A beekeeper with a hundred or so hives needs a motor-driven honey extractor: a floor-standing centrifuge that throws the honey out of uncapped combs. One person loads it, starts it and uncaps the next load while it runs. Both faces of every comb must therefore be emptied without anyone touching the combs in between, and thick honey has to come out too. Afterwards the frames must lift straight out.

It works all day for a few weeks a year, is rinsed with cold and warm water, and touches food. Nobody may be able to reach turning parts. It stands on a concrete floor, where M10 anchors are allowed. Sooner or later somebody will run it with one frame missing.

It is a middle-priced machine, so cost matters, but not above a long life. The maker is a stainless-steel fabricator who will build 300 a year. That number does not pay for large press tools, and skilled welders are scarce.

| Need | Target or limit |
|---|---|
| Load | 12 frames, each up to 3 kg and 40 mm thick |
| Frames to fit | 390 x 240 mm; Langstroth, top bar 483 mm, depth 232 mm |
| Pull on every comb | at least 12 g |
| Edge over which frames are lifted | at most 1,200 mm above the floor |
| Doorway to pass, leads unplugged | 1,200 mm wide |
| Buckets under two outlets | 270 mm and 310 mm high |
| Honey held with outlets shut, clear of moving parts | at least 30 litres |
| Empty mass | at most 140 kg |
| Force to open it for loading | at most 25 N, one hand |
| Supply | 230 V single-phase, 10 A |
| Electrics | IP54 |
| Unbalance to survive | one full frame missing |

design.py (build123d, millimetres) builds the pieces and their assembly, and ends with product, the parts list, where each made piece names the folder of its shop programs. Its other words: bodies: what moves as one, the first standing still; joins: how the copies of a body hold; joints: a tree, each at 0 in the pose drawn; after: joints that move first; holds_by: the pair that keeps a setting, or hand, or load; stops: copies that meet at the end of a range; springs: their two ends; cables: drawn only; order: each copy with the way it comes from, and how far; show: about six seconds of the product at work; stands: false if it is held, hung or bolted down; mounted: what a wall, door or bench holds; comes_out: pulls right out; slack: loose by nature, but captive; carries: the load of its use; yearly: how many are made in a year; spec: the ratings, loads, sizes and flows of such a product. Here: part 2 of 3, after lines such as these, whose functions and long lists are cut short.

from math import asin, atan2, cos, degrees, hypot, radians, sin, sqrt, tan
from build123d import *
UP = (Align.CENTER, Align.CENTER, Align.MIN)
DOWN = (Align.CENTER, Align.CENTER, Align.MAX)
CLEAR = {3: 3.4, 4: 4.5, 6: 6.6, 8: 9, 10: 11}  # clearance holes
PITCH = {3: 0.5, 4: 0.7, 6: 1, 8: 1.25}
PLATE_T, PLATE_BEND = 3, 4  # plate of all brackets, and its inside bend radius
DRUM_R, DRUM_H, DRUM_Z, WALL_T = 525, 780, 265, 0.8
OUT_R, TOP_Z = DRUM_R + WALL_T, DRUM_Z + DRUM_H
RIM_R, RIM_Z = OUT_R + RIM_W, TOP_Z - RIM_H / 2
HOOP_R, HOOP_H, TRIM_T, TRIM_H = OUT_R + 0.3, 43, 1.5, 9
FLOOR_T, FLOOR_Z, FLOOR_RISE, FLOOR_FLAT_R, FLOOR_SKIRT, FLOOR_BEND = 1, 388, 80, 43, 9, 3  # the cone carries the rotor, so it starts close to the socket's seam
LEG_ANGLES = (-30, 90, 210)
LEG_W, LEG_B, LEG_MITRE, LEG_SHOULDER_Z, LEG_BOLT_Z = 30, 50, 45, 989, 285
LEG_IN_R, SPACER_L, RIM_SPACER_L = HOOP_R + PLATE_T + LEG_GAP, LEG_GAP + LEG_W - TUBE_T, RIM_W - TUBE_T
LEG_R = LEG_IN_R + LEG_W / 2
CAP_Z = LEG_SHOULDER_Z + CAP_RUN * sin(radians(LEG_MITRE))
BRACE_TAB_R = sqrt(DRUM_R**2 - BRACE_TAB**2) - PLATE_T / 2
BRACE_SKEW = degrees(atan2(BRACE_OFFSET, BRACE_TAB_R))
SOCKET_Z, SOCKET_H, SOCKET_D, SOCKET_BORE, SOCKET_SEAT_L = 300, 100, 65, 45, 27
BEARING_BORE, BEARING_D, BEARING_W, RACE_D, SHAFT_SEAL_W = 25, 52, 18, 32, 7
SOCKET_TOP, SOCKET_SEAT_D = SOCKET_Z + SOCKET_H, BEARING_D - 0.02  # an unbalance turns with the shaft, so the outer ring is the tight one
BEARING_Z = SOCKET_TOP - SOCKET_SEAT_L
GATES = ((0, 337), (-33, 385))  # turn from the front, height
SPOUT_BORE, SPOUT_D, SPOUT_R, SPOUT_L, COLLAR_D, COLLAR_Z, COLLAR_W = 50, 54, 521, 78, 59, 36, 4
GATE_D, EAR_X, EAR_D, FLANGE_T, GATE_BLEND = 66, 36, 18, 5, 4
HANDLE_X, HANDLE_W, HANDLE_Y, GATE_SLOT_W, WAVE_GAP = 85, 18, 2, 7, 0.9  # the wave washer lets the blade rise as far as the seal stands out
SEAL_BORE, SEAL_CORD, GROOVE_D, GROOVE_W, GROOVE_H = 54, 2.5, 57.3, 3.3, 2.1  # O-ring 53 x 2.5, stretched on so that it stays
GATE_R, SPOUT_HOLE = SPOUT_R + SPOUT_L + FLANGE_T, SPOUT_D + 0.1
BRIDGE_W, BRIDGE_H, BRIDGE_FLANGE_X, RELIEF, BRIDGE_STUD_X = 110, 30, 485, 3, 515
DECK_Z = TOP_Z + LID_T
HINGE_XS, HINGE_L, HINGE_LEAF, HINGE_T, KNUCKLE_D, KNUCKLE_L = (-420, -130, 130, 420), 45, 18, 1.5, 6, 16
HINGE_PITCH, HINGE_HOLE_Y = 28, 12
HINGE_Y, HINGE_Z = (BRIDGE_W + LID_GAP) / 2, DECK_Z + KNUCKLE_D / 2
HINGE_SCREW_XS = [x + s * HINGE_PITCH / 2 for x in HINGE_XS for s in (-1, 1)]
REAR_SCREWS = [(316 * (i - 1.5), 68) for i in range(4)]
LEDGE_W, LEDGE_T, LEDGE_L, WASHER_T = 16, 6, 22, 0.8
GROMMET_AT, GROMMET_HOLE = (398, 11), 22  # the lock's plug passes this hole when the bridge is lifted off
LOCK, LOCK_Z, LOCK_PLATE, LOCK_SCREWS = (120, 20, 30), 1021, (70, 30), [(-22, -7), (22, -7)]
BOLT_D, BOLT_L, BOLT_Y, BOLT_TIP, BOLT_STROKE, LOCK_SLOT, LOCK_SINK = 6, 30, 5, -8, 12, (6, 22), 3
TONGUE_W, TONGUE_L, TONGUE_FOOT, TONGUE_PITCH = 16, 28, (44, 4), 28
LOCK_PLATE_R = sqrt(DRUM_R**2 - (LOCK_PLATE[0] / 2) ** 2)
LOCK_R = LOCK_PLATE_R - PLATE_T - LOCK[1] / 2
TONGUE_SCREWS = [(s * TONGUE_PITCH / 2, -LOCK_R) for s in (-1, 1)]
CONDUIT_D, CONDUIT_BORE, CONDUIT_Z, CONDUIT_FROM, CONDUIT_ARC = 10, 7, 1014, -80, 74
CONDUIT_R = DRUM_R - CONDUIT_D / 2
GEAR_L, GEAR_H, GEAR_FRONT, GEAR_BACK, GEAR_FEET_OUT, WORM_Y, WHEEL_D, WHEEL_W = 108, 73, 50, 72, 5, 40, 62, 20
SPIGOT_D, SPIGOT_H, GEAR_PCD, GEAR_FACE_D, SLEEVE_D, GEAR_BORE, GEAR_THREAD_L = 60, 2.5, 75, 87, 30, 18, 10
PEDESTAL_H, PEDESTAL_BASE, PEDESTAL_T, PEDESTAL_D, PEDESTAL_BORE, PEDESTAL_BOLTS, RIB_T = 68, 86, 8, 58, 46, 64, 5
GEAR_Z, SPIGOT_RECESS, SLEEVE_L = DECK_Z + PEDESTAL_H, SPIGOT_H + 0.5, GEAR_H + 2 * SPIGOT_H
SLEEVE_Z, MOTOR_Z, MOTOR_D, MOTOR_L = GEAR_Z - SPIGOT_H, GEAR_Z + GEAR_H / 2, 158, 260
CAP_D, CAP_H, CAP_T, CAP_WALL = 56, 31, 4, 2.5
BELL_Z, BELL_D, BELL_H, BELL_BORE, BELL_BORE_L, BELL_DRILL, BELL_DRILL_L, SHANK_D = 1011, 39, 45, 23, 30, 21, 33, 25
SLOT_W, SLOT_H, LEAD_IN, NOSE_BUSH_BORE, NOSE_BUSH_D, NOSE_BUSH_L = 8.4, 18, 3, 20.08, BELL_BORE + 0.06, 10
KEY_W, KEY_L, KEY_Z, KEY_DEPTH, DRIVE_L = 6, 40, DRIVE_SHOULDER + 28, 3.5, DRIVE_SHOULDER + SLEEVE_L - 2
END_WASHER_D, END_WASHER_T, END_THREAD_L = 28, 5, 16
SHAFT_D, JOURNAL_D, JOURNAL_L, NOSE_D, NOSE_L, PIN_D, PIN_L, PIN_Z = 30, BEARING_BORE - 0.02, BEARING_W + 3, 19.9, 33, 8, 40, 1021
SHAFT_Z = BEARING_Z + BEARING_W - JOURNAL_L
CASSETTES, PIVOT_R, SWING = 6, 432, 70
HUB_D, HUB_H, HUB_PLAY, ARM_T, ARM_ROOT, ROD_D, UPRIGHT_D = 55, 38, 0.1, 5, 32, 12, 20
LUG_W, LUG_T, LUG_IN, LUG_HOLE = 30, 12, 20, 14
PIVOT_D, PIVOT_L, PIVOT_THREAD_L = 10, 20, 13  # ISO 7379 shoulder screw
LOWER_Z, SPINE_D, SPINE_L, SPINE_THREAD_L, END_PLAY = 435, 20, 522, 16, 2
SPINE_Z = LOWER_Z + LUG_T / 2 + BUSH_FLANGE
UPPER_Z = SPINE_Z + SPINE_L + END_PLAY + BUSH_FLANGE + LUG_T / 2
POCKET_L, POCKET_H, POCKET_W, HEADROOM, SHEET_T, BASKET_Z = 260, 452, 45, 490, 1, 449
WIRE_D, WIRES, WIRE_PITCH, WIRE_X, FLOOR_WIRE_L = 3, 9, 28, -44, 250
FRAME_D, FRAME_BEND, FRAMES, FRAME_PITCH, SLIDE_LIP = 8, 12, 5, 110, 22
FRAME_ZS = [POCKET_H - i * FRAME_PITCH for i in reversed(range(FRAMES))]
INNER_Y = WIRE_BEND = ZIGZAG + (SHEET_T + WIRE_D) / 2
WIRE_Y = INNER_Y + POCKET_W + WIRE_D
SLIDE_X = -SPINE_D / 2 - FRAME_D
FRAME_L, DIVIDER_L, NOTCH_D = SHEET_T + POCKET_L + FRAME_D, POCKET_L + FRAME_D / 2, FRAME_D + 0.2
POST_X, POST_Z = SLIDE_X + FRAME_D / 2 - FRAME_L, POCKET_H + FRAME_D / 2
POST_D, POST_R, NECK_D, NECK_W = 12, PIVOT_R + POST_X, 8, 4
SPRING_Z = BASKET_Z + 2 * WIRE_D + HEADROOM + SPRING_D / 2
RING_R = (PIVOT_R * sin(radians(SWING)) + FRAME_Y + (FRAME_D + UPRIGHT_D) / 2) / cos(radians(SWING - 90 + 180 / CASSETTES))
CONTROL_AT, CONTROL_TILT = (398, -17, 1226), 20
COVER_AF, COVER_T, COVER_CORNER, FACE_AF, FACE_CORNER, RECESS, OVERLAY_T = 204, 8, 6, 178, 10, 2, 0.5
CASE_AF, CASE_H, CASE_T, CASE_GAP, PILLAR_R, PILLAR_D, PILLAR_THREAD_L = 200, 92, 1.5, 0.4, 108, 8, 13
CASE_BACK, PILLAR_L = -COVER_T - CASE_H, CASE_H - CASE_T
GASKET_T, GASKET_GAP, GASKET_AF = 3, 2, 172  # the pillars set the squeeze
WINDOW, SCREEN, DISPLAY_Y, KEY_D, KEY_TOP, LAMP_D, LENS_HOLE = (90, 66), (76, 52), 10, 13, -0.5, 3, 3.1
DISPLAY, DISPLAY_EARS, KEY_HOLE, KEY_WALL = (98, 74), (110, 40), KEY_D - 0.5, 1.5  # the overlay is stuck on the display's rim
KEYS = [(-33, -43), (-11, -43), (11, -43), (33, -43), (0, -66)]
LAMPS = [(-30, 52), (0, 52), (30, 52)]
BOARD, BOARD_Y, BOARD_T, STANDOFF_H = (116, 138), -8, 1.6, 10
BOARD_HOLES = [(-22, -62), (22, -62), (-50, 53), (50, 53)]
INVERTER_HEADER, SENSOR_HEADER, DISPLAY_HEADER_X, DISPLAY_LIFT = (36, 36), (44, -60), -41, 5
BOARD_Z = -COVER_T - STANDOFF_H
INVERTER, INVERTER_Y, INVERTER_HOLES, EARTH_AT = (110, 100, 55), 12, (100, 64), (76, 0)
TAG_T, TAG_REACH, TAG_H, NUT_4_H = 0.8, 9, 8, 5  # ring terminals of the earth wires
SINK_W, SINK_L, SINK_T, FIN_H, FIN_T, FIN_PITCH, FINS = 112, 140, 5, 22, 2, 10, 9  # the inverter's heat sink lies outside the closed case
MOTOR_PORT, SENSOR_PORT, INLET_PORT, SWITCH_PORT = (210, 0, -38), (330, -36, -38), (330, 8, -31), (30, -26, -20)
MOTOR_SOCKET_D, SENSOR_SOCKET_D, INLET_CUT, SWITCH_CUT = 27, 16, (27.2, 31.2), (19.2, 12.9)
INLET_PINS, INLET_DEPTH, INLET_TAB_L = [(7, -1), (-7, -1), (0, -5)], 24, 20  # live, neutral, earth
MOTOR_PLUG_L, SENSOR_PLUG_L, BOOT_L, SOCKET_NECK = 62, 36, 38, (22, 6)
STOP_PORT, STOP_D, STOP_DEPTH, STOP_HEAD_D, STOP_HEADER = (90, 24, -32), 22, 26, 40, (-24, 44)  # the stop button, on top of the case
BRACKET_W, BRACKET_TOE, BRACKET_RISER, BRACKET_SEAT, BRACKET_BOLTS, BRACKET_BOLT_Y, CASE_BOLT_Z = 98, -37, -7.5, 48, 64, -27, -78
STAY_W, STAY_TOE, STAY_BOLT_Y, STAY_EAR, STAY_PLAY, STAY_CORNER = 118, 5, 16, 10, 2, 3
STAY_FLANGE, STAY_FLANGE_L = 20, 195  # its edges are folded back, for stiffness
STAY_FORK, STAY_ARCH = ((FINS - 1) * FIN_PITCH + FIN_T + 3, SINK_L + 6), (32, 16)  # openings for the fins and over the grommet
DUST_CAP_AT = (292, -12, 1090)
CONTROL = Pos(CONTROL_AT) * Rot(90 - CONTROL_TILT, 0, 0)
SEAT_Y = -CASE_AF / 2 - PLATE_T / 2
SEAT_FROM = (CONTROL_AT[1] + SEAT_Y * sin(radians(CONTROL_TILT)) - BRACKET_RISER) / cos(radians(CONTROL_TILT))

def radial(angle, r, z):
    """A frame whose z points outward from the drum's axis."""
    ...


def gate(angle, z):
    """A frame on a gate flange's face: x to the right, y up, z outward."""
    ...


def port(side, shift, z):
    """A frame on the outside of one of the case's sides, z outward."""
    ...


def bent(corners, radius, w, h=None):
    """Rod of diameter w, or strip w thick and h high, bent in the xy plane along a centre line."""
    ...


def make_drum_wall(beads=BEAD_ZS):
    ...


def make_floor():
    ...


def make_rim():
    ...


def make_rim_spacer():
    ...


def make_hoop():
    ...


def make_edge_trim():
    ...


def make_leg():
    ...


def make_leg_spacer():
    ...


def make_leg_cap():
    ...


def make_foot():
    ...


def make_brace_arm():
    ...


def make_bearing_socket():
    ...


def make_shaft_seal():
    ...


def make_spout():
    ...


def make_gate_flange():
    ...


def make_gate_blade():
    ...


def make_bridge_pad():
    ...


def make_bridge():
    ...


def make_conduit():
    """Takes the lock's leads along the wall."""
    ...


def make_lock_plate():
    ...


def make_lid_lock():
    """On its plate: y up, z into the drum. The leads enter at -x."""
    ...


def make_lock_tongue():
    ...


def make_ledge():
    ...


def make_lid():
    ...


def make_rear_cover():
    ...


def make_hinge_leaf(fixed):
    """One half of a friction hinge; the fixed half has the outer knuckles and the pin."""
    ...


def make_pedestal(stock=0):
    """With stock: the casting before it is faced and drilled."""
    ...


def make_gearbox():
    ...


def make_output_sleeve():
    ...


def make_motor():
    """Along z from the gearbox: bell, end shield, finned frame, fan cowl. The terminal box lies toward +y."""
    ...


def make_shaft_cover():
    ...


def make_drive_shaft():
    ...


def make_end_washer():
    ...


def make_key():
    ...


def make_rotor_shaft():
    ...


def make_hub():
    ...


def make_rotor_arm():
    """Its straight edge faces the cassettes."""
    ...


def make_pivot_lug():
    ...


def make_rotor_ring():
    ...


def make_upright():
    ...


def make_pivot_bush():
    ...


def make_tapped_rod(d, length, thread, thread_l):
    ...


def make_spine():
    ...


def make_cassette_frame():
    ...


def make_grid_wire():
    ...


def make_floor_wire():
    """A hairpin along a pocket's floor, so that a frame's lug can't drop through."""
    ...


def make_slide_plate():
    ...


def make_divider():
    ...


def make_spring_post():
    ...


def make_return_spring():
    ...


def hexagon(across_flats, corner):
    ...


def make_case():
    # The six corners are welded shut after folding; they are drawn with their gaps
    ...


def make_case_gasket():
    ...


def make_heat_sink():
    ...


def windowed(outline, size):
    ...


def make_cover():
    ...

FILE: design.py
def make_overlay():
    foil = windowed(hexagon(FACE_AF - 1, FACE_CORNER), WINDOW)
    with BuildPart() as p:
        extrude(foil, amount=OVERLAY_T)
        with Locations(LAMPS):
            Hole(LAMP_D / 2 + 0.6)
        with Locations(KEYS):
            Hole(KEY_D / 2 + 0.2)
    return p.part


def make_pillar():
    return make_tapped_rod(PILLAR_D, PILLAR_L, 4, PILLAR_THREAD_L)

def bracket_corners():
    """Centre line of the bracket, as (y, height above the bridge): foot, riser, seat."""
    seat = [(CONTROL * Pos(0, SEAT_Y, z)).position for z in (SEAT_FROM, SEAT_FROM - BRACKET_SEAT)]
    return [(BRACKET_TOE, PLATE_T / 2), (BRACKET_RISER, PLATE_T / 2), *[(v.Y, v.Z - DECK_Z) for v in seat]]


def make_bracket():
    strip = bent(bracket_corners(), PLATE_BEND + PLATE_T / 2, PLATE_T, BRACKET_W)
    with BuildPart() as p:
        with Locations(Rot(90, 90, 0)):
            add(strip)
        seat = Pos(-CONTROL_AT[0], 0, -DECK_Z) * CONTROL * port(270, 0, CASE_BOLT_Z)
        with Locations(Pos(0, BRACKET_BOLT_Y), seat), GridLocations(BRACKET_BOLTS, 0, 2, 1):
            Cylinder(CLEAR[6] / 2, 3 * PLATE_T, mode=Mode.SUBTRACT)
    return p.part


def stay_corners():
    """Centre line of the stay, as (y, height above the bridge): foot, then up along the heat sink's base."""
    top = (STAY_FACE * Pos(0, INVERTER_HOLES[1] / 2 + STAY_EAR, PLATE_T / 2)).position - Vector(0, 0, DECK_Z)
    return [(STAY_TOE, PLATE_T / 2), (top.Y - (top.Z - PLATE_T / 2) * tan(radians(CONTROL_TILT)), PLATE_T / 2), (top.Y, top.Z)]


def stay_openings():
    """About the inverter's middle: the fork, the slots for its screws, and the arch, which runs on through the foot."""
    _, heel, top = stay_corners()
    heel_y = INVERTER_HOLES[1] / 2 + STAY_EAR - (Vector(top) - Vector(heel)).length
    with BuildSketch() as s:
        RectangleRounded(*STAY_FORK, STAY_CORNER)
        with GridLocations(*INVERTER_HOLES, 2, 2):
            SlotCenterToCenter(STAY_PLAY, CLEAR[4], rotation=90)
        with Locations((0, heel_y + STAY_ARCH[1])):
            RectangleRounded(STAY_ARCH[0], 4 * STAY_ARCH[1], STAY_CORNER, align=(Align.CENTER, Align.MAX))
    return s.sketch


def make_stay():
    radius, face, openings = PLATE_BEND + PLATE_T / 2, Pos(-CONTROL_AT[0], 0, -DECK_Z) * STAY_FACE, stay_openings()
    x, web, edge = STAY_W / 2 + radius, PLATE_T / 2, PLATE_T - STAY_FLANGE
    strip = bent(stay_corners(), radius, PLATE_T, STAY_W)
    channel = bent([(-x, edge), (-x, web), (x, web), (x, edge)], radius, PLATE_T, STAY_FLANGE_L)
    with BuildPart() as p:
        with Locations(Rot(90, 90, 0)):
            add(strip)
        with Locations(face * Pos(0, INVERTER_HOLES[1] / 2 + STAY_EAR - STAY_FLANGE_L / 2) * Rot(90, 0, 0)):
            add(channel)
        with BuildSketch(face):
            add(openings)
        extrude(amount=STAY_W / 2, both=True, mode=Mode.SUBTRACT)
        with BuildSketch(), Locations((0, STAY_BOLT_Y)), GridLocations(BRACKET_BOLTS, 0, 2, 1):
            SlotCenterToCenter(STAY_PLAY, CLEAR[6], rotation=90)
        extrude(amount=PLATE_T, mode=Mode.SUBTRACT)
    return p.part


def make_board():
    """Its part side faces into the case; display, keys and lamps stand on its underside."""
    with BuildPart() as p:
        with BuildSketch():
            with Locations((0, BOARD_Y)):
                RectangleRounded(*BOARD, 3)
            with Locations(BOARD_HOLES):
                Circle(1.6, mode=Mode.SUBTRACT)
        extrude(amount=BOARD_T)
    return p.part


def make_display():
    with BuildPart() as p:
        with BuildSketch(Plane.XY.offset(DISPLAY_LIFT)):
            RectangleRounded(*DISPLAY, 2)
        extrude(amount=-BOARD_Z - RECESS - DISPLAY_LIFT)
        with Locations((0, 0, DISPLAY_LIFT)):
            Box(*DISPLAY_EARS, STANDOFF_H - DISPLAY_LIFT, align=UP)  # the cover holds these ears down
        with BuildSketch():
            with GridLocations(DISPLAY[0] / 2, DISPLAY[1] - 8, 2, 2):
                Circle(2.5)  # feet
            with Locations((DISPLAY_HEADER_X, 0)):
                Rectangle(2.5, 10)
        extrude(amount=DISPLAY_LIFT)
        with Locations((0, 0, -BOARD_Z - RECESS)):
            Box(*SCREEN, 1.5, align=DOWN, mode=Mode.SUBTRACT)
    return p.part


def make_screen():
    with BuildPart() as p:
        Box(*SCREEN, 1.5, align=DOWN)
    return p.part


def make_push_key():
    with BuildPart() as p:
        Box(12, 12, 4, align=UP)
        Cylinder(3.5, KEY_TOP - KEY_WALL - BOARD_Z, align=UP)
    return p.part


def make_key_boot():
    """Seals a key's hole; its flange lies behind the cover."""
    with BuildPart() as p:
        Cylinder(KEY_D / 2, COVER_T + KEY_TOP, align=UP)
        fillet(p.edges().sort_by(Axis.Z)[-1], 1)
        Cylinder(KEY_D / 2 + KEY_WALL, 1, align=DOWN)
        with Locations((0, 0, COVER_T + KEY_TOP - KEY_WALL)):
            Cylinder(KEY_D / 2 - KEY_WALL, COVER_T, align=DOWN, mode=Mode.SUBTRACT)
    return p.part


def make_lamp():
    with BuildPart() as p:
        Cylinder(LAMP_D / 2, STANDOFF_H - 0.5, align=UP)
        fillet(p.edges().sort_by(Axis.Z)[-1], 1.4)
        Cylinder(LAMP_D / 2 + 1, STANDOFF_H - 5, align=UP)
    return p.part


def make_lamp_lens():
    with BuildPart() as p:
        Cylinder(LAMP_D / 2 + 0.4, 1, align=UP)
        fillet(p.edges().sort_by(Axis.Z)[-1], 0.8)
        Cylinder(LAMP_D / 2, COVER_T - RECESS, align=DOWN)
    return p.part


def make_standoff():
    with BuildPart() as p:
        with BuildSketch():
            RegularPolygon(2.75, 6, major_radius=False)
        extrude(amount=STANDOFF_H)
        Cylinder(1.5, 5, align=DOWN)
        with Locations((0, 0, STANDOFF_H)):
            Hole(1.5, 7)
    return p.part


def make_inverter():
    length, width, height = INVERTER
    with BuildPart() as p:
        Box(length, width, height - 12, align=UP)
        Box(length, width - 28, height, align=UP)  # the terminals lie on the two steps
        with GridLocations(*INVERTER_HOLES, 2, 2):
            Cylinder(2, 12, align=UP, mode=Mode.SUBTRACT)
    return p.part


def make_panel_socket(d, neck):
    """Threaded at both ends: for its nut inside the case, and for the plug's ring outside."""
    with BuildPart() as p:
        Cylinder(d / 2, 16, align=DOWN)
        Cylinder(d / 2 + 2.5, neck, align=UP)
        Cylinder(d / 2 - 2, neck + 8, align=UP)
    return p.part


def make_plug(d, length):
    r = d / 2
    with BuildPart() as p:
        with BuildSketch(Plane.XZ):
            Polygon((r - 2, 0), (r + 2, 0), (r + 2, 0.25 * length), (r, 0.27 * length), (r, 0.4 * length), (r + 1, 0.4 * length), (r + 1, 0.5 * length),
                    (r - 1, 0.52 * length), (r - 1, 0.75 * length), (0.7 * r, 0.82 * length), (0.7 * r, length), (0, length), (0, 8.5), (r - 2, 8.5), align=None)
        revolve(axis=Axis.Z)
        with PolarLocations(r + 2, 12):
            Cylinder(d / 24, 0.5 * length, mode=Mode.SUBTRACT)  # grip of the ring
        with Locations((0, 0, 0.85 * length)):
            Box(d, 0.3 * d, 0.13 * length, align=UP)  # cable clamp
    return p.part

def make_inlet():
    w, h = (size - 0.2 for size in INLET_CUT)
    with BuildPart() as p:
        Box(w, h, INLET_DEPTH, align=DOWN)
        with Locations([(x, y, -INLET_DEPTH) for x, y in INLET_PINS]):
            Box(4, 7, INLET_TAB_L, align=DOWN)  # tabs with their insulated receptacles
        with BuildSketch():
            RectangleRounded(w + 3, h + 4, 2)
        extrude(amount=4)
        with BuildSketch(Plane.XZ):
            Polygon((-w / 2, -8), (w / 2, -8), (w / 2 + 0.6, -CASE_T), (-w / 2 - 0.6, -CASE_T), align=None)  # snap barbs
        extrude(amount=4, both=True)
        with Locations((0, -3, 4)):
            Box(24.5, 16.5, 17, align=DOWN, mode=Mode.SUBTRACT)  # IEC 60320 C14
        with Locations([(x, y, -13) for x, y in INLET_PINS]):
            Box(2, 4, 14, align=UP)
    return p.part


def make_mains_switch():
    with BuildPart() as p:
        Box(19, 12.7, 11, align=DOWN)
        Box(21, 15, 2, align=UP)
        with Locations((-3.5, 0, -11), (3.5, 0, -11)):
            Box(0.8, 4.8, 6.1, align=DOWN)
        with BuildSketch(Plane.XZ):
            Polygon((-8.3, 2), (8.3, 2), (8.3, 5.1), (-8.3, 3.1), align=None)
            Polygon((-9.5, -7), (9.5, -7), (10.1, -CASE_T), (-10.1, -CASE_T), align=None)  # snap barbs
        extrude(amount=5, both=True)
    return p.part


def make_stop_button():
    """Its mushroom head stays down until it is turned."""
    with BuildPart() as p:
        Cylinder(STOP_D / 2, STOP_DEPTH, align=DOWN)
        Cylinder(STOP_D / 2 + 3, 8, align=UP)
        with Locations((0, 0, 8)):
            Cylinder(STOP_HEAD_D / 2, 16, align=UP)
        fillet(p.edges().sort_by(Axis.Z)[-1], 5)
    return p.part


def make_earth_tag():
    """Ring terminal with its crimp barrel bent up."""
    with BuildPart() as p:
        with BuildSketch():
            Circle(4)
            with Locations((TAG_REACH / 2, 0)):
                SlotCenterToCenter(TAG_REACH, 4.4)
            Circle(2.15, mode=Mode.SUBTRACT)
        extrude(amount=TAG_T)
        with Locations((TAG_REACH, 0)):
            Cylinder(2, TAG_H, align=UP)
    return p.part


def make_dust_cap():
    with BuildPart() as p:
        Cylinder(17, 10)
        with Locations((0, 0, 2)):
            Cylinder(14.5, 10, mode=Mode.SUBTRACT)
    return p.part


def make_grommet():
    with BuildPart() as p:
        Cylinder(GROMMET_HOLE / 2, PLATE_T, align=DOWN)
        Cylinder(GROMMET_HOLE / 2 + 2, 2, align=UP)
        with Locations((0, 0, -PLATE_T)):
            Cone(GROMMET_HOLE / 2, GROMMET_HOLE / 2 + 0.8, 2, align=DOWN)
        Hole(2.5)
    return p.part


def make_conduit_bush():
    with BuildPart() as p:
        Cylinder(CONDUIT_BORE / 2 + 0.05, 8, align=UP)
        Cylinder(CONDUIT_D / 2 - 0.5, 1.5, align=DOWN)
        Hole(2.5)
    return p.part


# ---------------------------------------------------------------- standard parts

HEX = {4: (7, 2.8, 3.2), 6: (10, 4, 5.2), 8: (13, 5.3, 6.8)}  # across flats, head, nut
BUTTON = {3: (5.7, 1.65, 2), 4: (7.6, 2.2, 2.5), 6: (10.5, 3.3, 4), 8: (14, 4.4, 5)}  # head, its height, key


def make_rod(d, length):
    with BuildPart() as p:
        Cylinder(d / 2, length, align=UP)
    return p.part


def make_washer(bore, d, t):
    with BuildPart() as p:
        Cylinder(d / 2, t, align=UP)
        Hole(bore / 2)
    return p.part


def make_nut(d, across_flats, h):
    with BuildPart() as p:
        with BuildSketch():
            RegularPolygon(across_flats / 2, 6, major_radius=False)
        extrude(amount=h)
        if d:
            Hole(d / 2)
    return p.part


def make_hex_bolt(d, length):
    head = make_nut(0, *HEX[d][:2])
    with BuildPart() as p:
        add(head)
        Cylinder(d / 2, length, align=DOWN)
    return p.part


def make_socket_screw(d, length, head_d, head_h, key, crown):
    with BuildPart() as p:
        Cylinder(head_d / 2, head_h, align=UP)
        fillet(p.edges().sort_by(Axis.Z)[-1], crown)
        Cylinder(d / 2, length, align=DOWN)
        with BuildSketch(Plane.XY.offset(head_h)):
            RegularPolygon(key / 2, 6, major_radius=False)
        extrude(amount=-0.55 * head_h, mode=Mode.SUBTRACT)
    return p.part


def make_button_screw(d, length):
    return make_socket_screw(d, length, *BUTTON[d], 0.85 * BUTTON[d][1])


def make_pivot_screw():
    screw = make_socket_screw(PIVOT_D - 0.03, PIVOT_L, 16, 7, 5, 0.6)
    with BuildPart() as p:
        add(screw)
        Cylinder(4, PIVOT_L + PIVOT_THREAD_L, align=DOWN)
    return p.part


def make_lock_nut(d):
    across_flats, _, h = HEX[d]
    body = make_nut(d, across_flats, h)
    with BuildPart() as p:
        add(body)
        Cylinder(0.45 * across_flats, h + 1.8, align=UP)
        Hole(d / 2)
    return p.part

def make_dome_nut():
    """DIN 986 M8, with a nylon ring under its cap."""
    body = make_nut(0, 13, 6.4)
    with BuildPart() as p:
        add(body)
        Cylinder(6.3, 14, align=UP)
        fillet(p.edges().sort_by(Axis.Z)[-1], 4.5)
        Cylinder(4, 12.4, align=UP, mode=Mode.SUBTRACT)
    return p.part


def make_cross_pin():
    # ISO 8742: the ridges on its middle third grip a drilled hole; they are drawn as a band
    with BuildPart() as p:
        Cylinder(PIN_D / 2, PIN_L)
        Cylinder(PIN_D / 2 + 0.05, PIN_L / 3)
    return p.part


def make_wing_nut():
    with BuildPart() as p:
        Cone(6, 4.8, 7.8, align=UP)
        with BuildSketch(Plane.XZ) as s:
            Polygon((4, 1.5), (15.6, 12), (12.5, 16.6), (4, 7.8), align=None)
            fillet(s.vertices().sort_by(Axis.Y)[-2:], 2.4)
            mirror(about=Plane.YZ)
        extrude(amount=1.2, both=True)
        Hole(3)
    return p.part


def make_gate_seal():
    with BuildPart() as p:
        Torus((SEAL_BORE + SEAL_CORD) / 2, SEAL_CORD / 2)
    return p.part


# ---------------------------------------------------------------- places

FLIP = Rot(180, 0, 0)
LEGS = [Rot(0, 0, a) for a in LEG_ANGLES]
ENDS = [Rot(0, 0, 0), Rot(0, 0, 180)]  # of the bridge
GATE_FACES = [gate(*g) for g in GATES]
SPOKES = [Rot(0, 0, 360 / CASSETTES * i) for i in range(CASSETTES)]
PIVOTS = [spoke * Pos(PIVOT_R, 0, 0) for spoke in SPOKES]
BASKETS = [pivot * Pos(0, 0, BASKET_Z) for pivot in PIVOTS]
DIVIDERS = [basket * Pos(SLIDE_X - SHEET_T - DIVIDER_L / 2, 0, 0) * Rot(90, 90, 0) for basket in BASKETS]
SPRINGS = [spoke * Pos(POST_R, 0, SPRING_Z) * radial(90 + 180 / CASSETTES, POST_D / 2, 0) for spoke in SPOKES]
HINGES = [Pos(x, -HINGE_Y, HINGE_Z) for x in HINGE_XS]
GEAR_HOLES = PolarLocations(GEAR_PCD / 2, 4, 45).locations
BASE_HOLES = GridLocations(PEDESTAL_BOLTS, PEDESTAL_BOLTS, 2, 2).locations
CORNERS = [CONTROL * at for at in PolarLocations(PILLAR_R, 6).locations]
FOOT_BOLTS = [Pos(CONTROL_AT[0] + s * BRACKET_BOLTS / 2, BRACKET_BOLT_Y, DECK_Z) for s in (-1, 1)]
STAY_BOLTS = [at * Pos(0, STAY_BOLT_Y - BRACKET_BOLT_Y) for at in FOOT_BOLTS]
SEAT_BOLTS = [CONTROL * port(270, s * BRACKET_BOLTS / 2, CASE_BOLT_Z) for s in (-1, 1)]
MOTOR_SIDE, SENSOR_SIDE, INLET_SIDE, SWITCH_SIDE, STOP_SIDE = (CONTROL * port(*at) for at in (MOTOR_PORT, SENSOR_PORT, INLET_PORT, SWITCH_PORT, STOP_PORT))
SPIDERS = [Pos(0, 0, LOWER_Z), Pos(0, 0, UPPER_Z) * FLIP]  # z points toward the cassettes
CONDUIT = Pos(0, 0, CONDUIT_Z) * Rot(0, 0, CONDUIT_FROM)
CONDUIT_ENDS = [CONDUIT * Rot(0, 0, a) * Pos(CONDUIT_R, 0) * Rot(turn, 0, 0) for a, turn in ((0, -90), (CONDUIT_ARC, 90))]
LOCK_SEAT = Pos(0, PLATE_T - LOCK_PLATE_R, LOCK_Z) * Rot(90, 180, 0)
LOCK_BOLT = LOCK_SEAT * Pos(BOLT_TIP, BOLT_Y, LOCK[1] / 2) * Rot(0, 90, 0)
MOTOR = Pos(-GEAR_L / 2, WORM_Y, MOTOR_Z) * Rot(0, -90, 0)
BACK = CONTROL * Pos(0, 0, CASE_BACK)
COLD_PLATE = BACK * Pos(0, INVERTER_Y)
STAY_FACE = COLD_PLATE * Pos(0, 0, -SINK_T - PLATE_T)
DUST_CAP = Pos(DUST_CAP_AT) * Rot(0, 100, 0)
ON_BOARD = CONTROL * Pos(0, 0, BOARD_Z)
# Earth wires: from the inlet, to motor, inverter and cover; and the last one's end on the cover
TAGS = [*[BACK * Pos(*EARTH_AT, CASE_T + NUT_4_H + i * TAG_T) * Rot(0, 0, a) for i, a in enumerate((330, 270, 90, 30))],
        CONTROL * Pos(*EARTH_AT, -COVER_T) * FLIP * Rot(0, 0, 90)]


def copies(piece, places):
    return [place * piece for place in places]


if __name__ == "__main__":
    dome_nut, bolt_6, nut_6, nut_4, screw_4 = make_dome_nut(), make_hex_bolt(6, 16), make_lock_nut(6), make_lock_nut(4), make_button_screw(4, 12)
    on_lid, on_deck = ([Pos(x, -HINGE_Y + side * HINGE_HOLE_Y, 0) for x in HINGE_SCREW_XS] for side in (-1, 1))
    washer_4 = make_washer(4.3, 9, WASHER_T)
    assembly = Compound(children=[
        Pos(0, 0, DRUM_Z) * make_drum_wall(),  # Drum wall-1
        Pos(0, 0, FLOOR_Z - FLOOR_T) * FLIP * make_floor(),  # Floor-1
        Pos(0, 0, RIM_Z) * make_rim(),  # Rim-1
        Pos(0, 0, DRUM_Z) * make_hoop(),  # Hoop-1
        Pos(0, 0, DRUM_Z) * make_edge_trim(),  # Edge trim-1
        *copies(make_leg(), [at * Pos(LEG_R, 0, PLATE_T) for at in LEGS]),  # Leg
        *copies(make_leg_cap(), [at * Pos(RIM_R, 0, CAP_Z) * Rot(90, 0, 0) for at in LEGS]),  # Leg cap
        *copies(make_foot(), [at * Pos(LEG_R, 0, 0) for at in LEGS]),  # Foot
        *copies(make_brace_arm(), [at * Rot(0, 0, -BRACE_SKEW) * Pos(0, 0, LEG_BOLT_Z) for at in LEGS]),  # Brace arm
        *copies(make_hex_bolt(8, 50), [radial(a, BRACE_TAB_R - PLATE_T / 2, LEG_BOLT_Z) * FLIP for a in LEG_ANGLES]),  # Leg bolt
        *copies(make_leg_spacer(), [radial(a, HOOP_R + PLATE_T, LEG_BOLT_Z) for a in LEG_ANGLES]),  # Leg spacer
        *copies(make_rim_spacer(), [radial(a, RIM_R - RIM_SPACER_L, RIM_Z) for a in LEG_ANGLES]),  # Rim spacer
        *copies(make_button_screw(8, 25), [radial(a, RIM_R + PLATE_T, RIM_Z) for a in LEG_ANGLES]),  # Rim screw
        *copies(dome_nut, [radial(a, LEG_IN_R + LEG_W, LEG_BOLT_Z) for a in LEG_ANGLES]),  # Leg nut
        *copies(dome_nut, [radial(a, DRUM_R - 0.04, RIM_Z) * FLIP for a in LEG_ANGLES]),  # Rim nut
        Pos(0, 0, SOCKET_Z) * make_bearing_socket(),  # Bearing socket-1
        Pos(0, 0, BEARING_Z) * make_washer(RACE_D + 0.4, BEARING_D, BEARING_W),  # Bearing outer ring-1
        Pos(0, 0, BEARING_Z) * make_washer(BEARING_BORE, RACE_D, BEARING_W),  # Bearing inner ring-1
        Pos(0, 0, SOCKET_TOP) * make_shaft_seal(),  # Shaft seal-1
        *copies(make_spout(), [at * Pos(0, 0, SPOUT_R - GATE_R) for at in GATE_FACES]),  # Spout
        *copies(make_gate_flange(), GATE_FACES),  # Gate flange
        *copies(make_gate_seal(), [at * Pos(0, 0, SEAL_CORD / 2 - GROOVE_H) for at in GATE_FACES]),  # Gate seal
        *copies(make_gate_blade(), GATE_FACES),  # Gate blade
        *copies(make_washer(6.4, 12, 0.5), [at * Pos(-EAR_X, 0, PLATE_T) for at in GATE_FACES]),  # Wave washer
        *copies(make_button_screw(6, 16), [at * Pos(-EAR_X, 0, PLATE_T + WAVE_GAP) for at in GATE_FACES]),  # Gate pivot
        *copies(nut_6, [at * Pos(-EAR_X, 0, -FLANGE_T) * FLIP for at in GATE_FACES]),  # Gate nut
        *copies(make_socket_screw(6, 20, 10, 6, 5, 0.6), [at * Pos(EAR_X, 0, -FLANGE_T) * FLIP for at in GATE_FACES]),  # Gate stud
        *copies(make_wing_nut(), [at * Pos(EAR_X, 0, PLATE_T) * Rot(0, 0, -40) for at in GATE_FACES]),  # Wing nut
        Pos(0, 0, SHAFT_Z) * make_rotor_shaft(),  # Rotor shaft-1
        radial(90, 0, PIN_Z) * make_cross_pin(),  # Cross pin-1
        *copies(make_hub(), [z * Pos(0, 0, (LUG_T - ARM_ROOT) / 2) for z in SPIDERS]),  # Hub
        *copies(make_rotor_arm(), [at * z * Rot(90, 0, 0) for z in SPIDERS for at in SPOKES]),  # Rotor arm
        *copies(make_pivot_lug(), [at * z for z in SPIDERS for at in PIVOTS]),  # Pivot lug
        *copies(make_rotor_ring(), SPIDERS),  # Rotor ring
        *copies(make_upright(), [at * Rot(0, 0, 180 / CASSETTES) * Pos(RING_R, 0, LOWER_Z + ROD_D / 2) for at in SPOKES]),  # Upright
        *copies(make_pivot_bush(), [at * z * Pos(0, 0, LUG_T / 2) for z in SPIDERS for at in PIVOTS]),  # Pivot bush
        *copies(make_pivot_screw(), [at * z * Pos(0, 0, PIVOT_L) for z in (Pos(0, 0, SPINE_Z) * FLIP, Pos(0, 0, SPINE_Z + SPINE_L)) for at in PIVOTS]),  # Pivot screw
        *copies(make_spine(), [at * Pos(0, 0, SPINE_Z) for at in PIVOTS]),  # Spine
        *copies(make_cassette_frame(), [at * Pos(SLIDE_X + FRAME_D / 2, 0, z) for at in BASKETS for z in FRAME_ZS]),  # Cassette frame
        *copies(make_grid_wire(), [at * Pos(WIRE_X - i * WIRE_PITCH, 0, 0) * Rot(90, 90, 0) for at in BASKETS for i in range(WIRES)]),  # Grid wire
        *copies(make_floor_wire(), [at * Pos(SLIDE_X - SHEET_T, s * (INNER_Y + WIRE_Y) / 2, 1.5 * WIRE_D) for at in BASKETS for s in (-1, 1)]),  # Floor wire
        *copies(make_slide_plate(), [at * Pos(SLIDE_X, 0, WIRE_D + POCKET_H / 2) for at in BASKETS]),  # Slide plate
        *copies(make_divider(), DIVIDERS),  # Divider
        *copies(make_spring_post(), [at * Pos(POST_X, 0, POST_Z) for at in BASKETS]),  # Spring post
        *copies(make_return_spring(), SPRINGS),  # Return spring
        *copies(make_bridge_pad(), [at * Pos(0, 0, TOP_Z) for at in ENDS]),  # Bridge pad
        *copies(make_hex_bolt(8, 16), [at * Pos(BRIDGE_STUD_X, 0, TOP_Z) * FLIP for at in ENDS]),  # Bridge stud
        Pos(0, 0, DECK_Z) * make_bridge(),  # Bridge-1
        *copies(dome_nut, [at * Pos(BRIDGE_STUD_X, 0, DECK_Z) for at in ENDS]),  # Bridge nut
        *copies(make_ledge(), [Pos(x, BRIDGE_W / 2, TOP_Z) for x, _ in REAR_SCREWS]),  # Ledge
        Pos(0, 0, TOP_Z) * make_rear_cover(),  # Rear cover-1
        *copies(washer_4, [Pos(*at, DECK_Z) for at in REAR_SCREWS]),  # Rear washer
        *copies(screw_4, [Pos(*at, DECK_Z + WASHER_T) for at in REAR_SCREWS]),  # Rear screw
        Pos(0, 0, TOP_Z) * make_lid(),  # Lid-1
        *copies(make_hinge_leaf(True), HINGES),  # Hinge base
        *copies(make_hinge_leaf(False), [at * Rot(0, 0, 180) for at in HINGES]),  # Hinge flap
        *copies(make_button_screw(4, 10), [at * Pos(0, 0, DECK_Z + HINGE_T) for at in on_deck]),  # Hinge screw
        *copies(nut_4, [at * Pos(0, 0, DECK_Z - PLATE_T) * FLIP for at in on_deck]),  # Hinge nut
        *copies(make_button_screw(4, 14), [at * Pos(0, 0, DECK_Z + HINGE_T) for at in on_lid]),  # Lid screw
        *copies(washer_4, [at * Pos(0, 0, TOP_Z) * FLIP for at in on_lid]),  # Lid washer

        *copies(nut_4, [at * Pos(0, 0, TOP_Z - WASHER_T) * FLIP for at in on_lid]),  # Lid nut
        Pos(0, -LOCK_R, TOP_Z) * make_lock_tongue(),  # Lock tongue-1
        *copies(washer_4, [Pos(*at, DECK_Z) for at in TONGUE_SCREWS]),  # Tongue washer
        *copies(make_button_screw(4, 10), [Pos(*at, DECK_Z + WASHER_T) for at in TONGUE_SCREWS]),  # Tongue screw
        LOCK_SEAT * make_lock_plate(),  # Lock plate-1
        LOCK_SEAT * make_lid_lock(),  # Lid lock-1
        LOCK_BOLT * make_rod(BOLT_D, BOLT_L),  # Lock bolt-1
        *copies(make_button_screw(4, 20), [LOCK_SEAT * Pos(*at, LOCK[1] - LOCK_SINK) for at in LOCK_SCREWS]),  # Lock screw
        CONDUIT * make_conduit(),  # Conduit-1
        *copies(make_conduit_bush(), CONDUIT_ENDS),  # Conduit bush
        Pos(*GROMMET_AT, DECK_Z) * make_grommet(),  # Grommet-1
        Pos(0, 0, DECK_Z) * make_pedestal(),  # Pedestal-1
        *copies(make_hex_bolt(8, 20), [at * Pos(0, 0, DECK_Z - PLATE_T) * FLIP for at in BASE_HOLES]),  # Pedestal bolt
        *copies(dome_nut, [at * Pos(0, 0, DECK_Z + PEDESTAL_T) for at in BASE_HOLES]),  # Pedestal nut
        Pos(0, 0, GEAR_Z) * make_gearbox(),  # Gearbox-1
        Pos(0, 0, SLEEVE_Z) * make_output_sleeve(),  # Output sleeve-1
        MOTOR * make_motor(),  # Motor-1
        *copies(bolt_6, [at * Pos(0, 0, GEAR_Z - PEDESTAL_T) * FLIP * Rot(0, 0, 30) for at in GEAR_HOLES]),  # Gearbox bolt
        Pos(0, 0, GEAR_Z + GEAR_H) * make_shaft_cover(),  # Shaft cover-1
        *copies(make_hex_bolt(6, 12), [at * Pos(0, 0, GEAR_Z + GEAR_H + CAP_T) * Rot(0, 0, 30) for at in GEAR_HOLES]),  # Cover bolt
        Pos(0, 0, BELL_Z) * make_drive_shaft(),  # Drive shaft-1
        Pos(0, 0, BELL_Z + BELL_BORE_L - NOSE_BUSH_L) * make_washer(NOSE_BUSH_BORE, NOSE_BUSH_D, NOSE_BUSH_L),  # Coupling bush-1
        Pos(GEAR_BORE / 2 - KEY_DEPTH, 0, BELL_Z + KEY_Z) * make_key(),  # Key-1
        Pos(0, 0, SLEEVE_Z + SLEEVE_L) * make_end_washer(),  # End washer-1
        Pos(0, 0, SLEEVE_Z + SLEEVE_L + END_WASHER_T) * make_hex_bolt(8, 20),  # End screw-1
        Pos(CONTROL_AT[0], 0, DECK_Z) * make_bracket(),  # Bracket-1
        Pos(CONTROL_AT[0], 0, DECK_Z) * make_stay(),  # Stay-1
        *copies(bolt_6, [at * Pos(0, 0, PLATE_T) for at in FOOT_BOLTS + SEAT_BOLTS + STAY_BOLTS]),  # Bracket bolt
        *copies(nut_6, [at * Pos(0, 0, -t) * FLIP for bolts, t in ((FOOT_BOLTS, PLATE_T), (SEAT_BOLTS, CASE_T), (STAY_BOLTS, PLATE_T)) for at in bolts]),  # Bracket nut
        CONTROL * make_case(),  # Case-1

        CONTROL * make_cover(),  # Cover-1
        CONTROL * Pos(0, 0, -COVER_T - GASKET_T) * make_case_gasket(),  # Case gasket-1
        CONTROL * Pos(0, 0, -RECESS) * make_overlay(),  # Overlay-1
        *copies(make_pillar(), [at * Pos(0, 0, CASE_BACK + CASE_T) for at in CORNERS]),  # Pillar
        *copies(make_button_screw(4, 16), CORNERS),  # Front screw
        *copies(screw_4, [at * Pos(0, 0, CASE_BACK) * FLIP for at in CORNERS]),  # Back screw
        COLD_PLATE * Pos(0, 0, CASE_T) * make_inverter(),  # Inverter-1
        COLD_PLATE * Rot(-90, 0, 0) * make_heat_sink(),  # Heat sink-1
        *copies(make_button_screw(4, 20), [STAY_FACE * at * FLIP for at in GridLocations(*INVERTER_HOLES, 2, 2)]),  # Inverter screw
        BACK * Pos(EARTH_AT) * FLIP * make_button_screw(4, 16),  # Earth stud-1
        *copies(nut_4, [BACK * Pos(*EARTH_AT, CASE_T), TAGS[3] * Pos(0, 0, TAG_T)]),  # Earth nut
        *copies(make_earth_tag(), TAGS),  # Earth tag
        TAGS[4] * Pos(0, 0, TAG_T) * make_button_screw(4, 6),  # Earth screw-1
        ON_BOARD * Rot(0, 180, 0) * make_board(),  # Board-1
        *copies(make_standoff(), [CONTROL * Pos(*at, -COVER_T) * FLIP for at in BOARD_HOLES]),  # Standoff
        *copies(make_button_screw(3, 6), [ON_BOARD * Pos(*at, -BOARD_T) * FLIP for at in BOARD_HOLES]),  # Board screw
        ON_BOARD * Pos(0, DISPLAY_Y) * make_display(),  # Display-1
        CONTROL * Pos(0, DISPLAY_Y, -RECESS) * make_screen(),  # Screen-1
        *copies(make_push_key(), [ON_BOARD * Pos(at) for at in KEYS]),  # Push key
        *copies(make_lamp(), [ON_BOARD * Pos(at) for at in LAMPS]),  # Lamp
        *copies(make_key_boot(), [CONTROL * Pos(*at, -COVER_T) for at in KEYS]),  # Key boot
        *copies(make_lamp_lens(), [CONTROL * Pos(*at, -RECESS) for at in LAMPS]),  # Lamp lens
        MOTOR_SIDE * make_panel_socket(MOTOR_SOCKET_D, SOCKET_NECK[0]),  # Motor socket-1
        MOTOR_SIDE * Pos(0, 0, -CASE_T) * FLIP * make_nut(MOTOR_SOCKET_D, 32, 4),  # Motor socket nut-1
        MOTOR_SIDE * Pos(0, 0, SOCKET_NECK[0]) * make_washer(MOTOR_SOCKET_D - 4, 40, 2),  # Cap ring-1
        MOTOR_SIDE * Pos(0, 0, SOCKET_NECK[0] + 2) * make_plug(MOTOR_SOCKET_D, MOTOR_PLUG_L),  # Motor plug-1
        MOTOR_SIDE * Pos(0, 0, SOCKET_NECK[0] + 2 + MOTOR_PLUG_L) * make_washer(8, 14, BOOT_L),  # Plug boot-1
        DUST_CAP * make_dust_cap(),  # Dust cap-1
        SENSOR_SIDE * make_panel_socket(SENSOR_SOCKET_D, SOCKET_NECK[1]),  # Sensor socket-1
        SENSOR_SIDE * Pos(0, 0, -CASE_T) * FLIP * make_nut(SENSOR_SOCKET_D, 19, 3),  # Sensor socket nut-1
        SENSOR_SIDE * Pos(0, 0, SOCKET_NECK[1]) * make_plug(SENSOR_SOCKET_D, SENSOR_PLUG_L),  # Sensor plug-1
        INLET_SIDE * make_inlet(),  # Inlet-1
        SWITCH_SIDE * make_mains_switch(),  # Mains switch-1
        STOP_SIDE * make_stop_button(),  # Stop button-1
        STOP_SIDE * Pos(0, 0, -CASE_T) * FLIP * make_nut(STOP_D, 28, 4),  # Stop nut-1
    ])


# ---------------------------------------------------------------- product

STEEL = "stainless steel 304"
GEAR_MOTOR = "worm gear motor size 040, 7.5:1, three-phase motor 230 V 0.55 kW 1400 rpm"
FLOOR_BEARING = "self-aligning ball bearing 2205-2RS, 25 x 52 x 18, stainless, with food-grade grease"
HINGE, SCREEN_UNIT = "stainless friction hinge 45 x 36, 1 Nm", "serial TFT display 3.5 inch 5 V 0.6 W with sealed front"
MOTOR_PLUG = "circular metal plug, 4 poles, 250 V 10 A, IP67, with boot"
LID_LOCK = "guard lock IP67, locked by spring, released by a 12 V 2.4 W solenoid, with positively opening contact and two twin leads"
X, Y, Z = [1, 0, 0], [0, 1, 0], [0, 0, 1]
BELOW = [0, 0, -1]


def made(name, material=STEEL, finish="stainless steel", **more):
    return {name: {"folder": name.lower().replace(" ", "_"), "material": material, "finish": finish, **more}}


def bought(name, finish="stainless steel", material=STEEL, **more):
    return {"bought": name, "finish": finish, "material": material, **more}


def thread(male, d, pitch, z0, z1, x=0, y=0):
    return {"male": male, "d": d, "pitch": pitch, "from": [x, y, z0], "to": [x, y, z1]}


def locked(standard, d, length):
    """A screw that goes into a tapped hole, where a patch on its thread locks it."""
    return bought(f"screw {standard} M{d} x {length} with locking patch", threads=[thread(True, d, PITCH[d], 0, -length)])


def at(place, x=0, y=0, z=0):
    return list((place * Pos(x, y, z)).position)


def way(place, x=0, y=0, z=1):
    return list((place * Pos(x, y, z)).position - place.position)


def some(name, count, block=0):
    """The copies of a piece in its first, second ... block of count."""
    return [f"{name}-{block * count + i + 1}" for i in range(count)]


def put(names, come=Z, travel=60):
    return {"put": [names] if isinstance(names, str) else names, "from": come, "travel": travel}


def steer(name, *moves):
    """A piece that comes in by several straight moves, each a direction and a length, counted from its place outward."""
    return {"put": [name], "path": [[length * v for v in direction] for direction, length in moves]}


def group(name, steps, come=Z, travel=60, **more):
    return [{"group": name, "steps": steps}, {**put("@" + name, come, travel), **more}]


def first(*names):
    return {"put": list(names)}


def lead(d, finish, *stations):
    return {"d": d, "finish": finish, "through": [["frame", p, direction] for p, direction in stations]}


LID_STOP = (GEAR_Z + GEAR_H + GEAR_FEET_OUT - HINGE_Z, GEAR_FRONT - HINGE_Y)  # the open lid leans past upright on the gearbox's top edge
LID_OPEN = degrees(atan2(*LID_STOP) + asin(KNUCKLE_D / 2 / hypot(*LID_STOP)))
GATE_SWING = 348  # the blade goes round until its back meets the stud
SIX = range(CASSETTES)
SWINGS = [f"cassette {i + 1}" for i in SIX]
OUT, IN = way(CONTROL), way(CONTROL, z=-1)
INVERTER_STEP = CASE_T + INVERTER[2] - 12
TETHER = at(MOTOR_SIDE, 19, 0, SOCKET_NECK[0] + 1)
ALONG_WALL = [CONDUIT * Rot(0, 0, CONDUIT_ARC * k / 8) * Pos(CONDUIT_R, 0) for k in range(8, -1, -1)]
EARTH = [(at(tag, TAG_REACH, 0, TAG_H), way(tag, z=-1)) for tag in TAGS]


def terminal(x, row):
    """A terminal of the inverter: row -1 takes the power leads, row 1 the control lead and the earth."""
    return at(COLD_PLATE, x, row * (INVERTER[1] / 2 - 7), INVERTER_STEP), IN


def inside(side, x, y, depth):
    return at(side, x, y, -depth), way(side, z=-1)


def back(station):
    return station[0], [-v for v in station[1]]


def inlet_tab(n):
    return inside(INLET_SIDE, *INLET_PINS[n], INLET_DEPTH + INLET_TAB_L)


def cassette_steps(i):
    return group(SWINGS[i], [
        first(*some("Cassette frame", FRAMES, i)),
        {**put(f"Divider-{i + 1}", Z, 500), "turn": {"at": at(DIVIDERS[i]), "axis": Z, "angle": 18}},
        put(some("Grid wire", WIRES, i), Z, 500), put(f"Slide plate-{i + 1}", Z, 500), put(f"Spine-{i + 1}", way(SPOKES[i], 1, 0, 0)),
        put(some("Floor wire", 2, i), Z, 500), put(f"Spring post-{i + 1}"),
    ], way(SPOKES[i], 1, 0, 0), 400)


def spider_steps(k):
    return [first(f"Hub-{k + 1}"), put(some("Rotor arm", 6, k)), put(f"Rotor ring-{k + 1}"), put(some("Pivot lug", 6, k))]


product = {
    "name": "Self-reversing honey extractor, 12 frames",
    "yearly": 300,
    "pieces": {
        **{k: v for name in (
            "Drum wall", "Floor", "Rim", "Hoop", "Leg", "Leg cap", "Leg spacer", "Rim spacer", "Foot", "Brace arm", "Bearing socket", "Spout", "Gate blade",
            "Rotor shaft", "Hub", "Rotor arm", "Pivot lug", "Rotor ring", "Upright", "Cassette frame", "Grid wire", "Floor wire", "Slide plate",
            "Divider", "Spring post", "Return spring", "Bridge pad", "Bridge", "Ledge", "Conduit", "Lock plate", "Drive shaft", "End washer", "Bracket", "Stay", "Case")
           for k, v in made(name).items()},
        **made("Gate flange", threads=[thread(False, 6, 1, 0, -FLANGE_T, x) for x in (-EAR_X, EAR_X)]),
        **made("Spine", threads=[thread(False, 8, PITCH[8], z, z + s * SPINE_THREAD_L) for z, s in ((0, 1), (SPINE_L, -1))]),
        **made("Pivot bush", "acetal (POM)", "white plastic"), **made("Case gasket", "foam", "grey rubber"), **made("Heat sink", "aluminium 6063-T6", "aluminium"),
        **made("Lid", "acrylic", "clear"), **made("Rear cover", "acrylic", "clear"),
        **made("Pedestal", "aluminium A356", "aluminium"), **made("Cover", "aluminium 6061-T6", "aluminium"),
        **made("Pillar", "aluminium 6061-T6", "aluminium"), **made("Overlay", "PET", "#2f6fd0 plastic"), **made("Board", "FR4", "green plastic"),
        **{name: bought(standard) for name, standard in {
            "Leg bolt": "ISO4017 M8x50", "Rim screw": "ISO7380 M8x25", "Bridge stud": "ISO4017 M8x16", "Pedestal bolt": "ISO4017 M8x20",
            "Wave washer": "DIN137 M6", "Gate pivot": "ISO7380 M6x16", "Gate nut": "ISO7040 M6", "Gate stud": "ISO4762 M6x20", "Wing nut": "DIN315 M6",
            "Hinge screw": "ISO7380 M4x10", "Hinge nut": "ISO10511 M4", "Lid screw": "ISO7380 M4x14", "Lid washer": "ISO7089 M4", "Lid nut": "ISO10511 M4",
            "Rear washer": "ISO7089 M4", "Tongue washer": "ISO7089 M4", "Bracket bolt": "ISO4017 M6x16", "Bracket nut": "ISO7040 M6",
            "Earth stud": "ISO7380 M4x16", "Earth nut": "ISO10511 M4", "Hinge base": HINGE, "Hinge flap": HINGE,
            "Key": "parallel key DIN 6885 A 6 x 6 x 40", "Cross pin": "grooved pin ISO 8742 8 x 40"}.items()},
        **{f"{name} nut": bought("self-locking dome nut DIN 986 M8", threads=[thread(False, 8, PITCH[8], 0, 8)]) for name in ("Leg", "Rim", "Bridge", "Pedestal")},
        "Gearbox bolt": locked("ISO 4017", 6, 16), "Cover bolt": locked("ISO 4017", 6, 12), "End screw": locked("ISO 4017", 8, 20),
        "Board screw": locked("ISO 7380", 3, 6),
        **{f"{name} screw": locked("ISO 7380", 4, length) for name, length in dict(Front=16, Back=12, Inverter=20, Earth=6, Rear=12, Tongue=10, Lock=20).items()},
        "Earth tag": bought("angled ring terminal M4 for 1 mm2", "tin", "copper"),
        **{f"Bearing {ring} ring": bought(FLOOR_BEARING, material="stainless steel 420") for ring in ("outer", "inner")},
        "Shaft seal": bought("rotary shaft seal 30 x 52 x 7, food grade", "black rubber", "rubber FKM"),
        "Coupling bush": bought("wrapped plain bush ISO 3547 20 x 23 x 10, stainless back with PTFE lining, food grade", material="stainless steel 316"),
        "Gate seal": bought("ORING 53x2.5", "white rubber", "silicone"),
        "Edge trim": bought("clip-on PVC edge trim for 4 mm, 3.3 m", "black plastic", "PVC", grams=140, flexible=True),
        "Pivot screw": bought("shoulder screw ISO 7379 10 x 20 M8 with locking patch", threads=[thread(True, 8, 1.25, -PIVOT_L, -PIVOT_L - PIVOT_THREAD_L)]),
        "Lid lock": bought(LID_LOCK, "dark grey plastic", "PA6-GF30", grams=180), "Lock bolt": bought(LID_LOCK),
        "Lock tongue": bought("tongue actuator for a guard lock", threads=[thread(False, 4, PITCH[4], 0, -TONGUE_FOOT[1], x) for x, _ in TONGUE_SCREWS]),
        "Grommet": bought("split grommet for a 22 mm hole", "black rubber", "rubber EPDM"),
        "Conduit bush": bought("ribbed push-in cable grommet for a 7 mm hole", "black rubber", "rubber EPDM"),
        "Motor": bought(GEAR_MOTOR, "#a6adb8 paint", "aluminium A380", grams=8300),
        "Gearbox": bought(GEAR_MOTOR, "#9aa2ae paint", "aluminium A380", grams=2100, threads=[
            thread(False, 6, 1, z, z + s * GEAR_THREAD_L, *at(hole)[:2]) for hole in GEAR_HOLES for z, s in ((0, 1), (GEAR_H, -1))]),
        "Output sleeve": bought(GEAR_MOTOR, "steel", "cast iron", grams=400),
        "Shaft cover": bought("shaft cover for worm gearbox size 040", "black plastic", "PP"),
        "Inverter": bought("open-frame cold-plate frequency inverter 230 V 0.55 kW with DC braking, stop relay and 12 V output", "dark grey plastic",
                           "aluminium 6063-T6", grams=500, threads=[thread(False, 4, 0.7, 0, 12, *at(hole)[:2]) for hole in GridLocations(*INVERTER_HOLES, 2, 2)]),
        "Standoff": bought("hexagon standoff M3 x 10, male and female", "brass", "brass C360",
                           threads=[thread(True, 3, 0.5, 0, -5), thread(False, 3, 0.5, STANDOFF_H, STANDOFF_H - 7)]),
        "Display": bought(SCREEN_UNIT, "black plastic", "ABS", grams=50),
        "Screen": bought(SCREEN_UNIT, "#1d4a78 plastic", "glass", grams=15),
        "Push key": bought("tactile switch 12 x 12, 12 V 50 mA", "black plastic", "PA6"),
        "Key boot": bought("sealing cap for a tactile switch, IP67", "#d8403a plastic", "silicone"),
        "Lamp": bought("green LED 3 mm on a spacer, 2 V 10 mA", "#1f5a3c plastic", "PC"),
        "Lamp lens": bought("light pipe 3 x 6", "#1f5a3c plastic", "PC"),
        **{f"{name} socket": bought(f"circular panel socket M{d}, {rating}, IP67", "chrome", "zinc", threads=[
            thread(True, d, 1, 0, -16), thread(True, d - 4, 1, neck, neck + 8)])
           for name, d, neck, rating in (("Motor", MOTOR_SOCKET_D, SOCKET_NECK[0], "4 poles, 250 V 10 A"), ("Sensor", SENSOR_SOCKET_D, SOCKET_NECK[1], "4 poles, 30 V"))},
        "Motor socket nut": bought("panel nut M27 x 1", "chrome", "brass C360", threads=[thread(False, MOTOR_SOCKET_D, 1, 0, 4)]),
        "Sensor socket nut": bought("panel nut M16 x 1", "chrome", "brass C360", threads=[thread(False, SENSOR_SOCKET_D, 1, 0, 3)]),

        "Motor plug": bought(MOTOR_PLUG, "chrome", "zinc", grams=90, threads=[thread(False, MOTOR_SOCKET_D - 4, 1, 0, 8.5)]),
        "Plug boot": bought(MOTOR_PLUG, "black rubber", "rubber CR"),
        "Sensor plug": bought("circular metal plug, 4 poles, 30 V, IP67", "chrome", "zinc", grams=25, threads=[thread(False, SENSOR_SOCKET_D - 4, 1, 0, 8.5)]),
        "Cap ring": bought("retaining ring of a socket's dust cap", "black rubber", "rubber CR"),
        "Dust cap": bought("dust cap on a tether", "black rubber", "rubber CR"),
        "Inlet": bought("snap-in appliance inlet IEC C14 250 V with 10 A slow fuse and seal kit, IP54", "black plastic", "PA6 V0"),
        "Mains switch": bought("snap-in rocker switch 21 x 15, 250 V 10 A, IP65", "#b0202a plastic", "PA6 V0"),
        "Stop button": bought("latching emergency-stop button M22, red on a yellow collar, with positively opening contact, 30 V 1 A, IP65", "#d01c24 plastic", "PA6",
                              grams=40, threads=[thread(True, STOP_D, 1, 0, -16)]),
        "Stop nut": bought("panel nut M22 x 1", "black plastic", "PA6", threads=[thread(False, STOP_D, 1, 0, 4)]),
    },
    "bodies": {
        "frame": [],
        "rotor": ["Rotor shaft-1", "Cross pin-1", "Drive shaft-1", "Coupling bush-1", "Key-1", "Output sleeve-1", "End washer-1", "End screw-1", "Bearing inner ring-1",
                  *some("Hub", 2), *some("Rotor arm", 12), *some("Pivot lug", 12), *some("Rotor ring", 2), *some("Upright", 6), *some("Pivot bush", 12)],
        **{SWINGS[i]: [f"Spine-{i + 1}", *some("Cassette frame", FRAMES, i), *some("Grid wire", WIRES, i), f"Slide plate-{i + 1}", f"Divider-{i + 1}",
                       *some("Floor wire", 2, i), f"Spring post-{i + 1}", f"Pivot screw-{i + 1}", f"Pivot screw-{i + 7}"] for i in SIX},
        "lid": ["Lid-1", *some("Hinge flap", 4), *some("Lid screw", 8), *some("Lid washer", 8), *some("Lid nut", 8),
                "Lock tongue-1", *some("Tongue washer", 2), *some("Tongue screw", 2)],
        "lock": ["Lock bolt-1"],
        **{f"gate {n}": [f"Gate blade-{n}"] for n in (1, 2)},
        **{f"wing nut {n}": [f"Wing nut-{n}"] for n in (1, 2)},
        "dust cap": ["Dust cap-1"],
    },
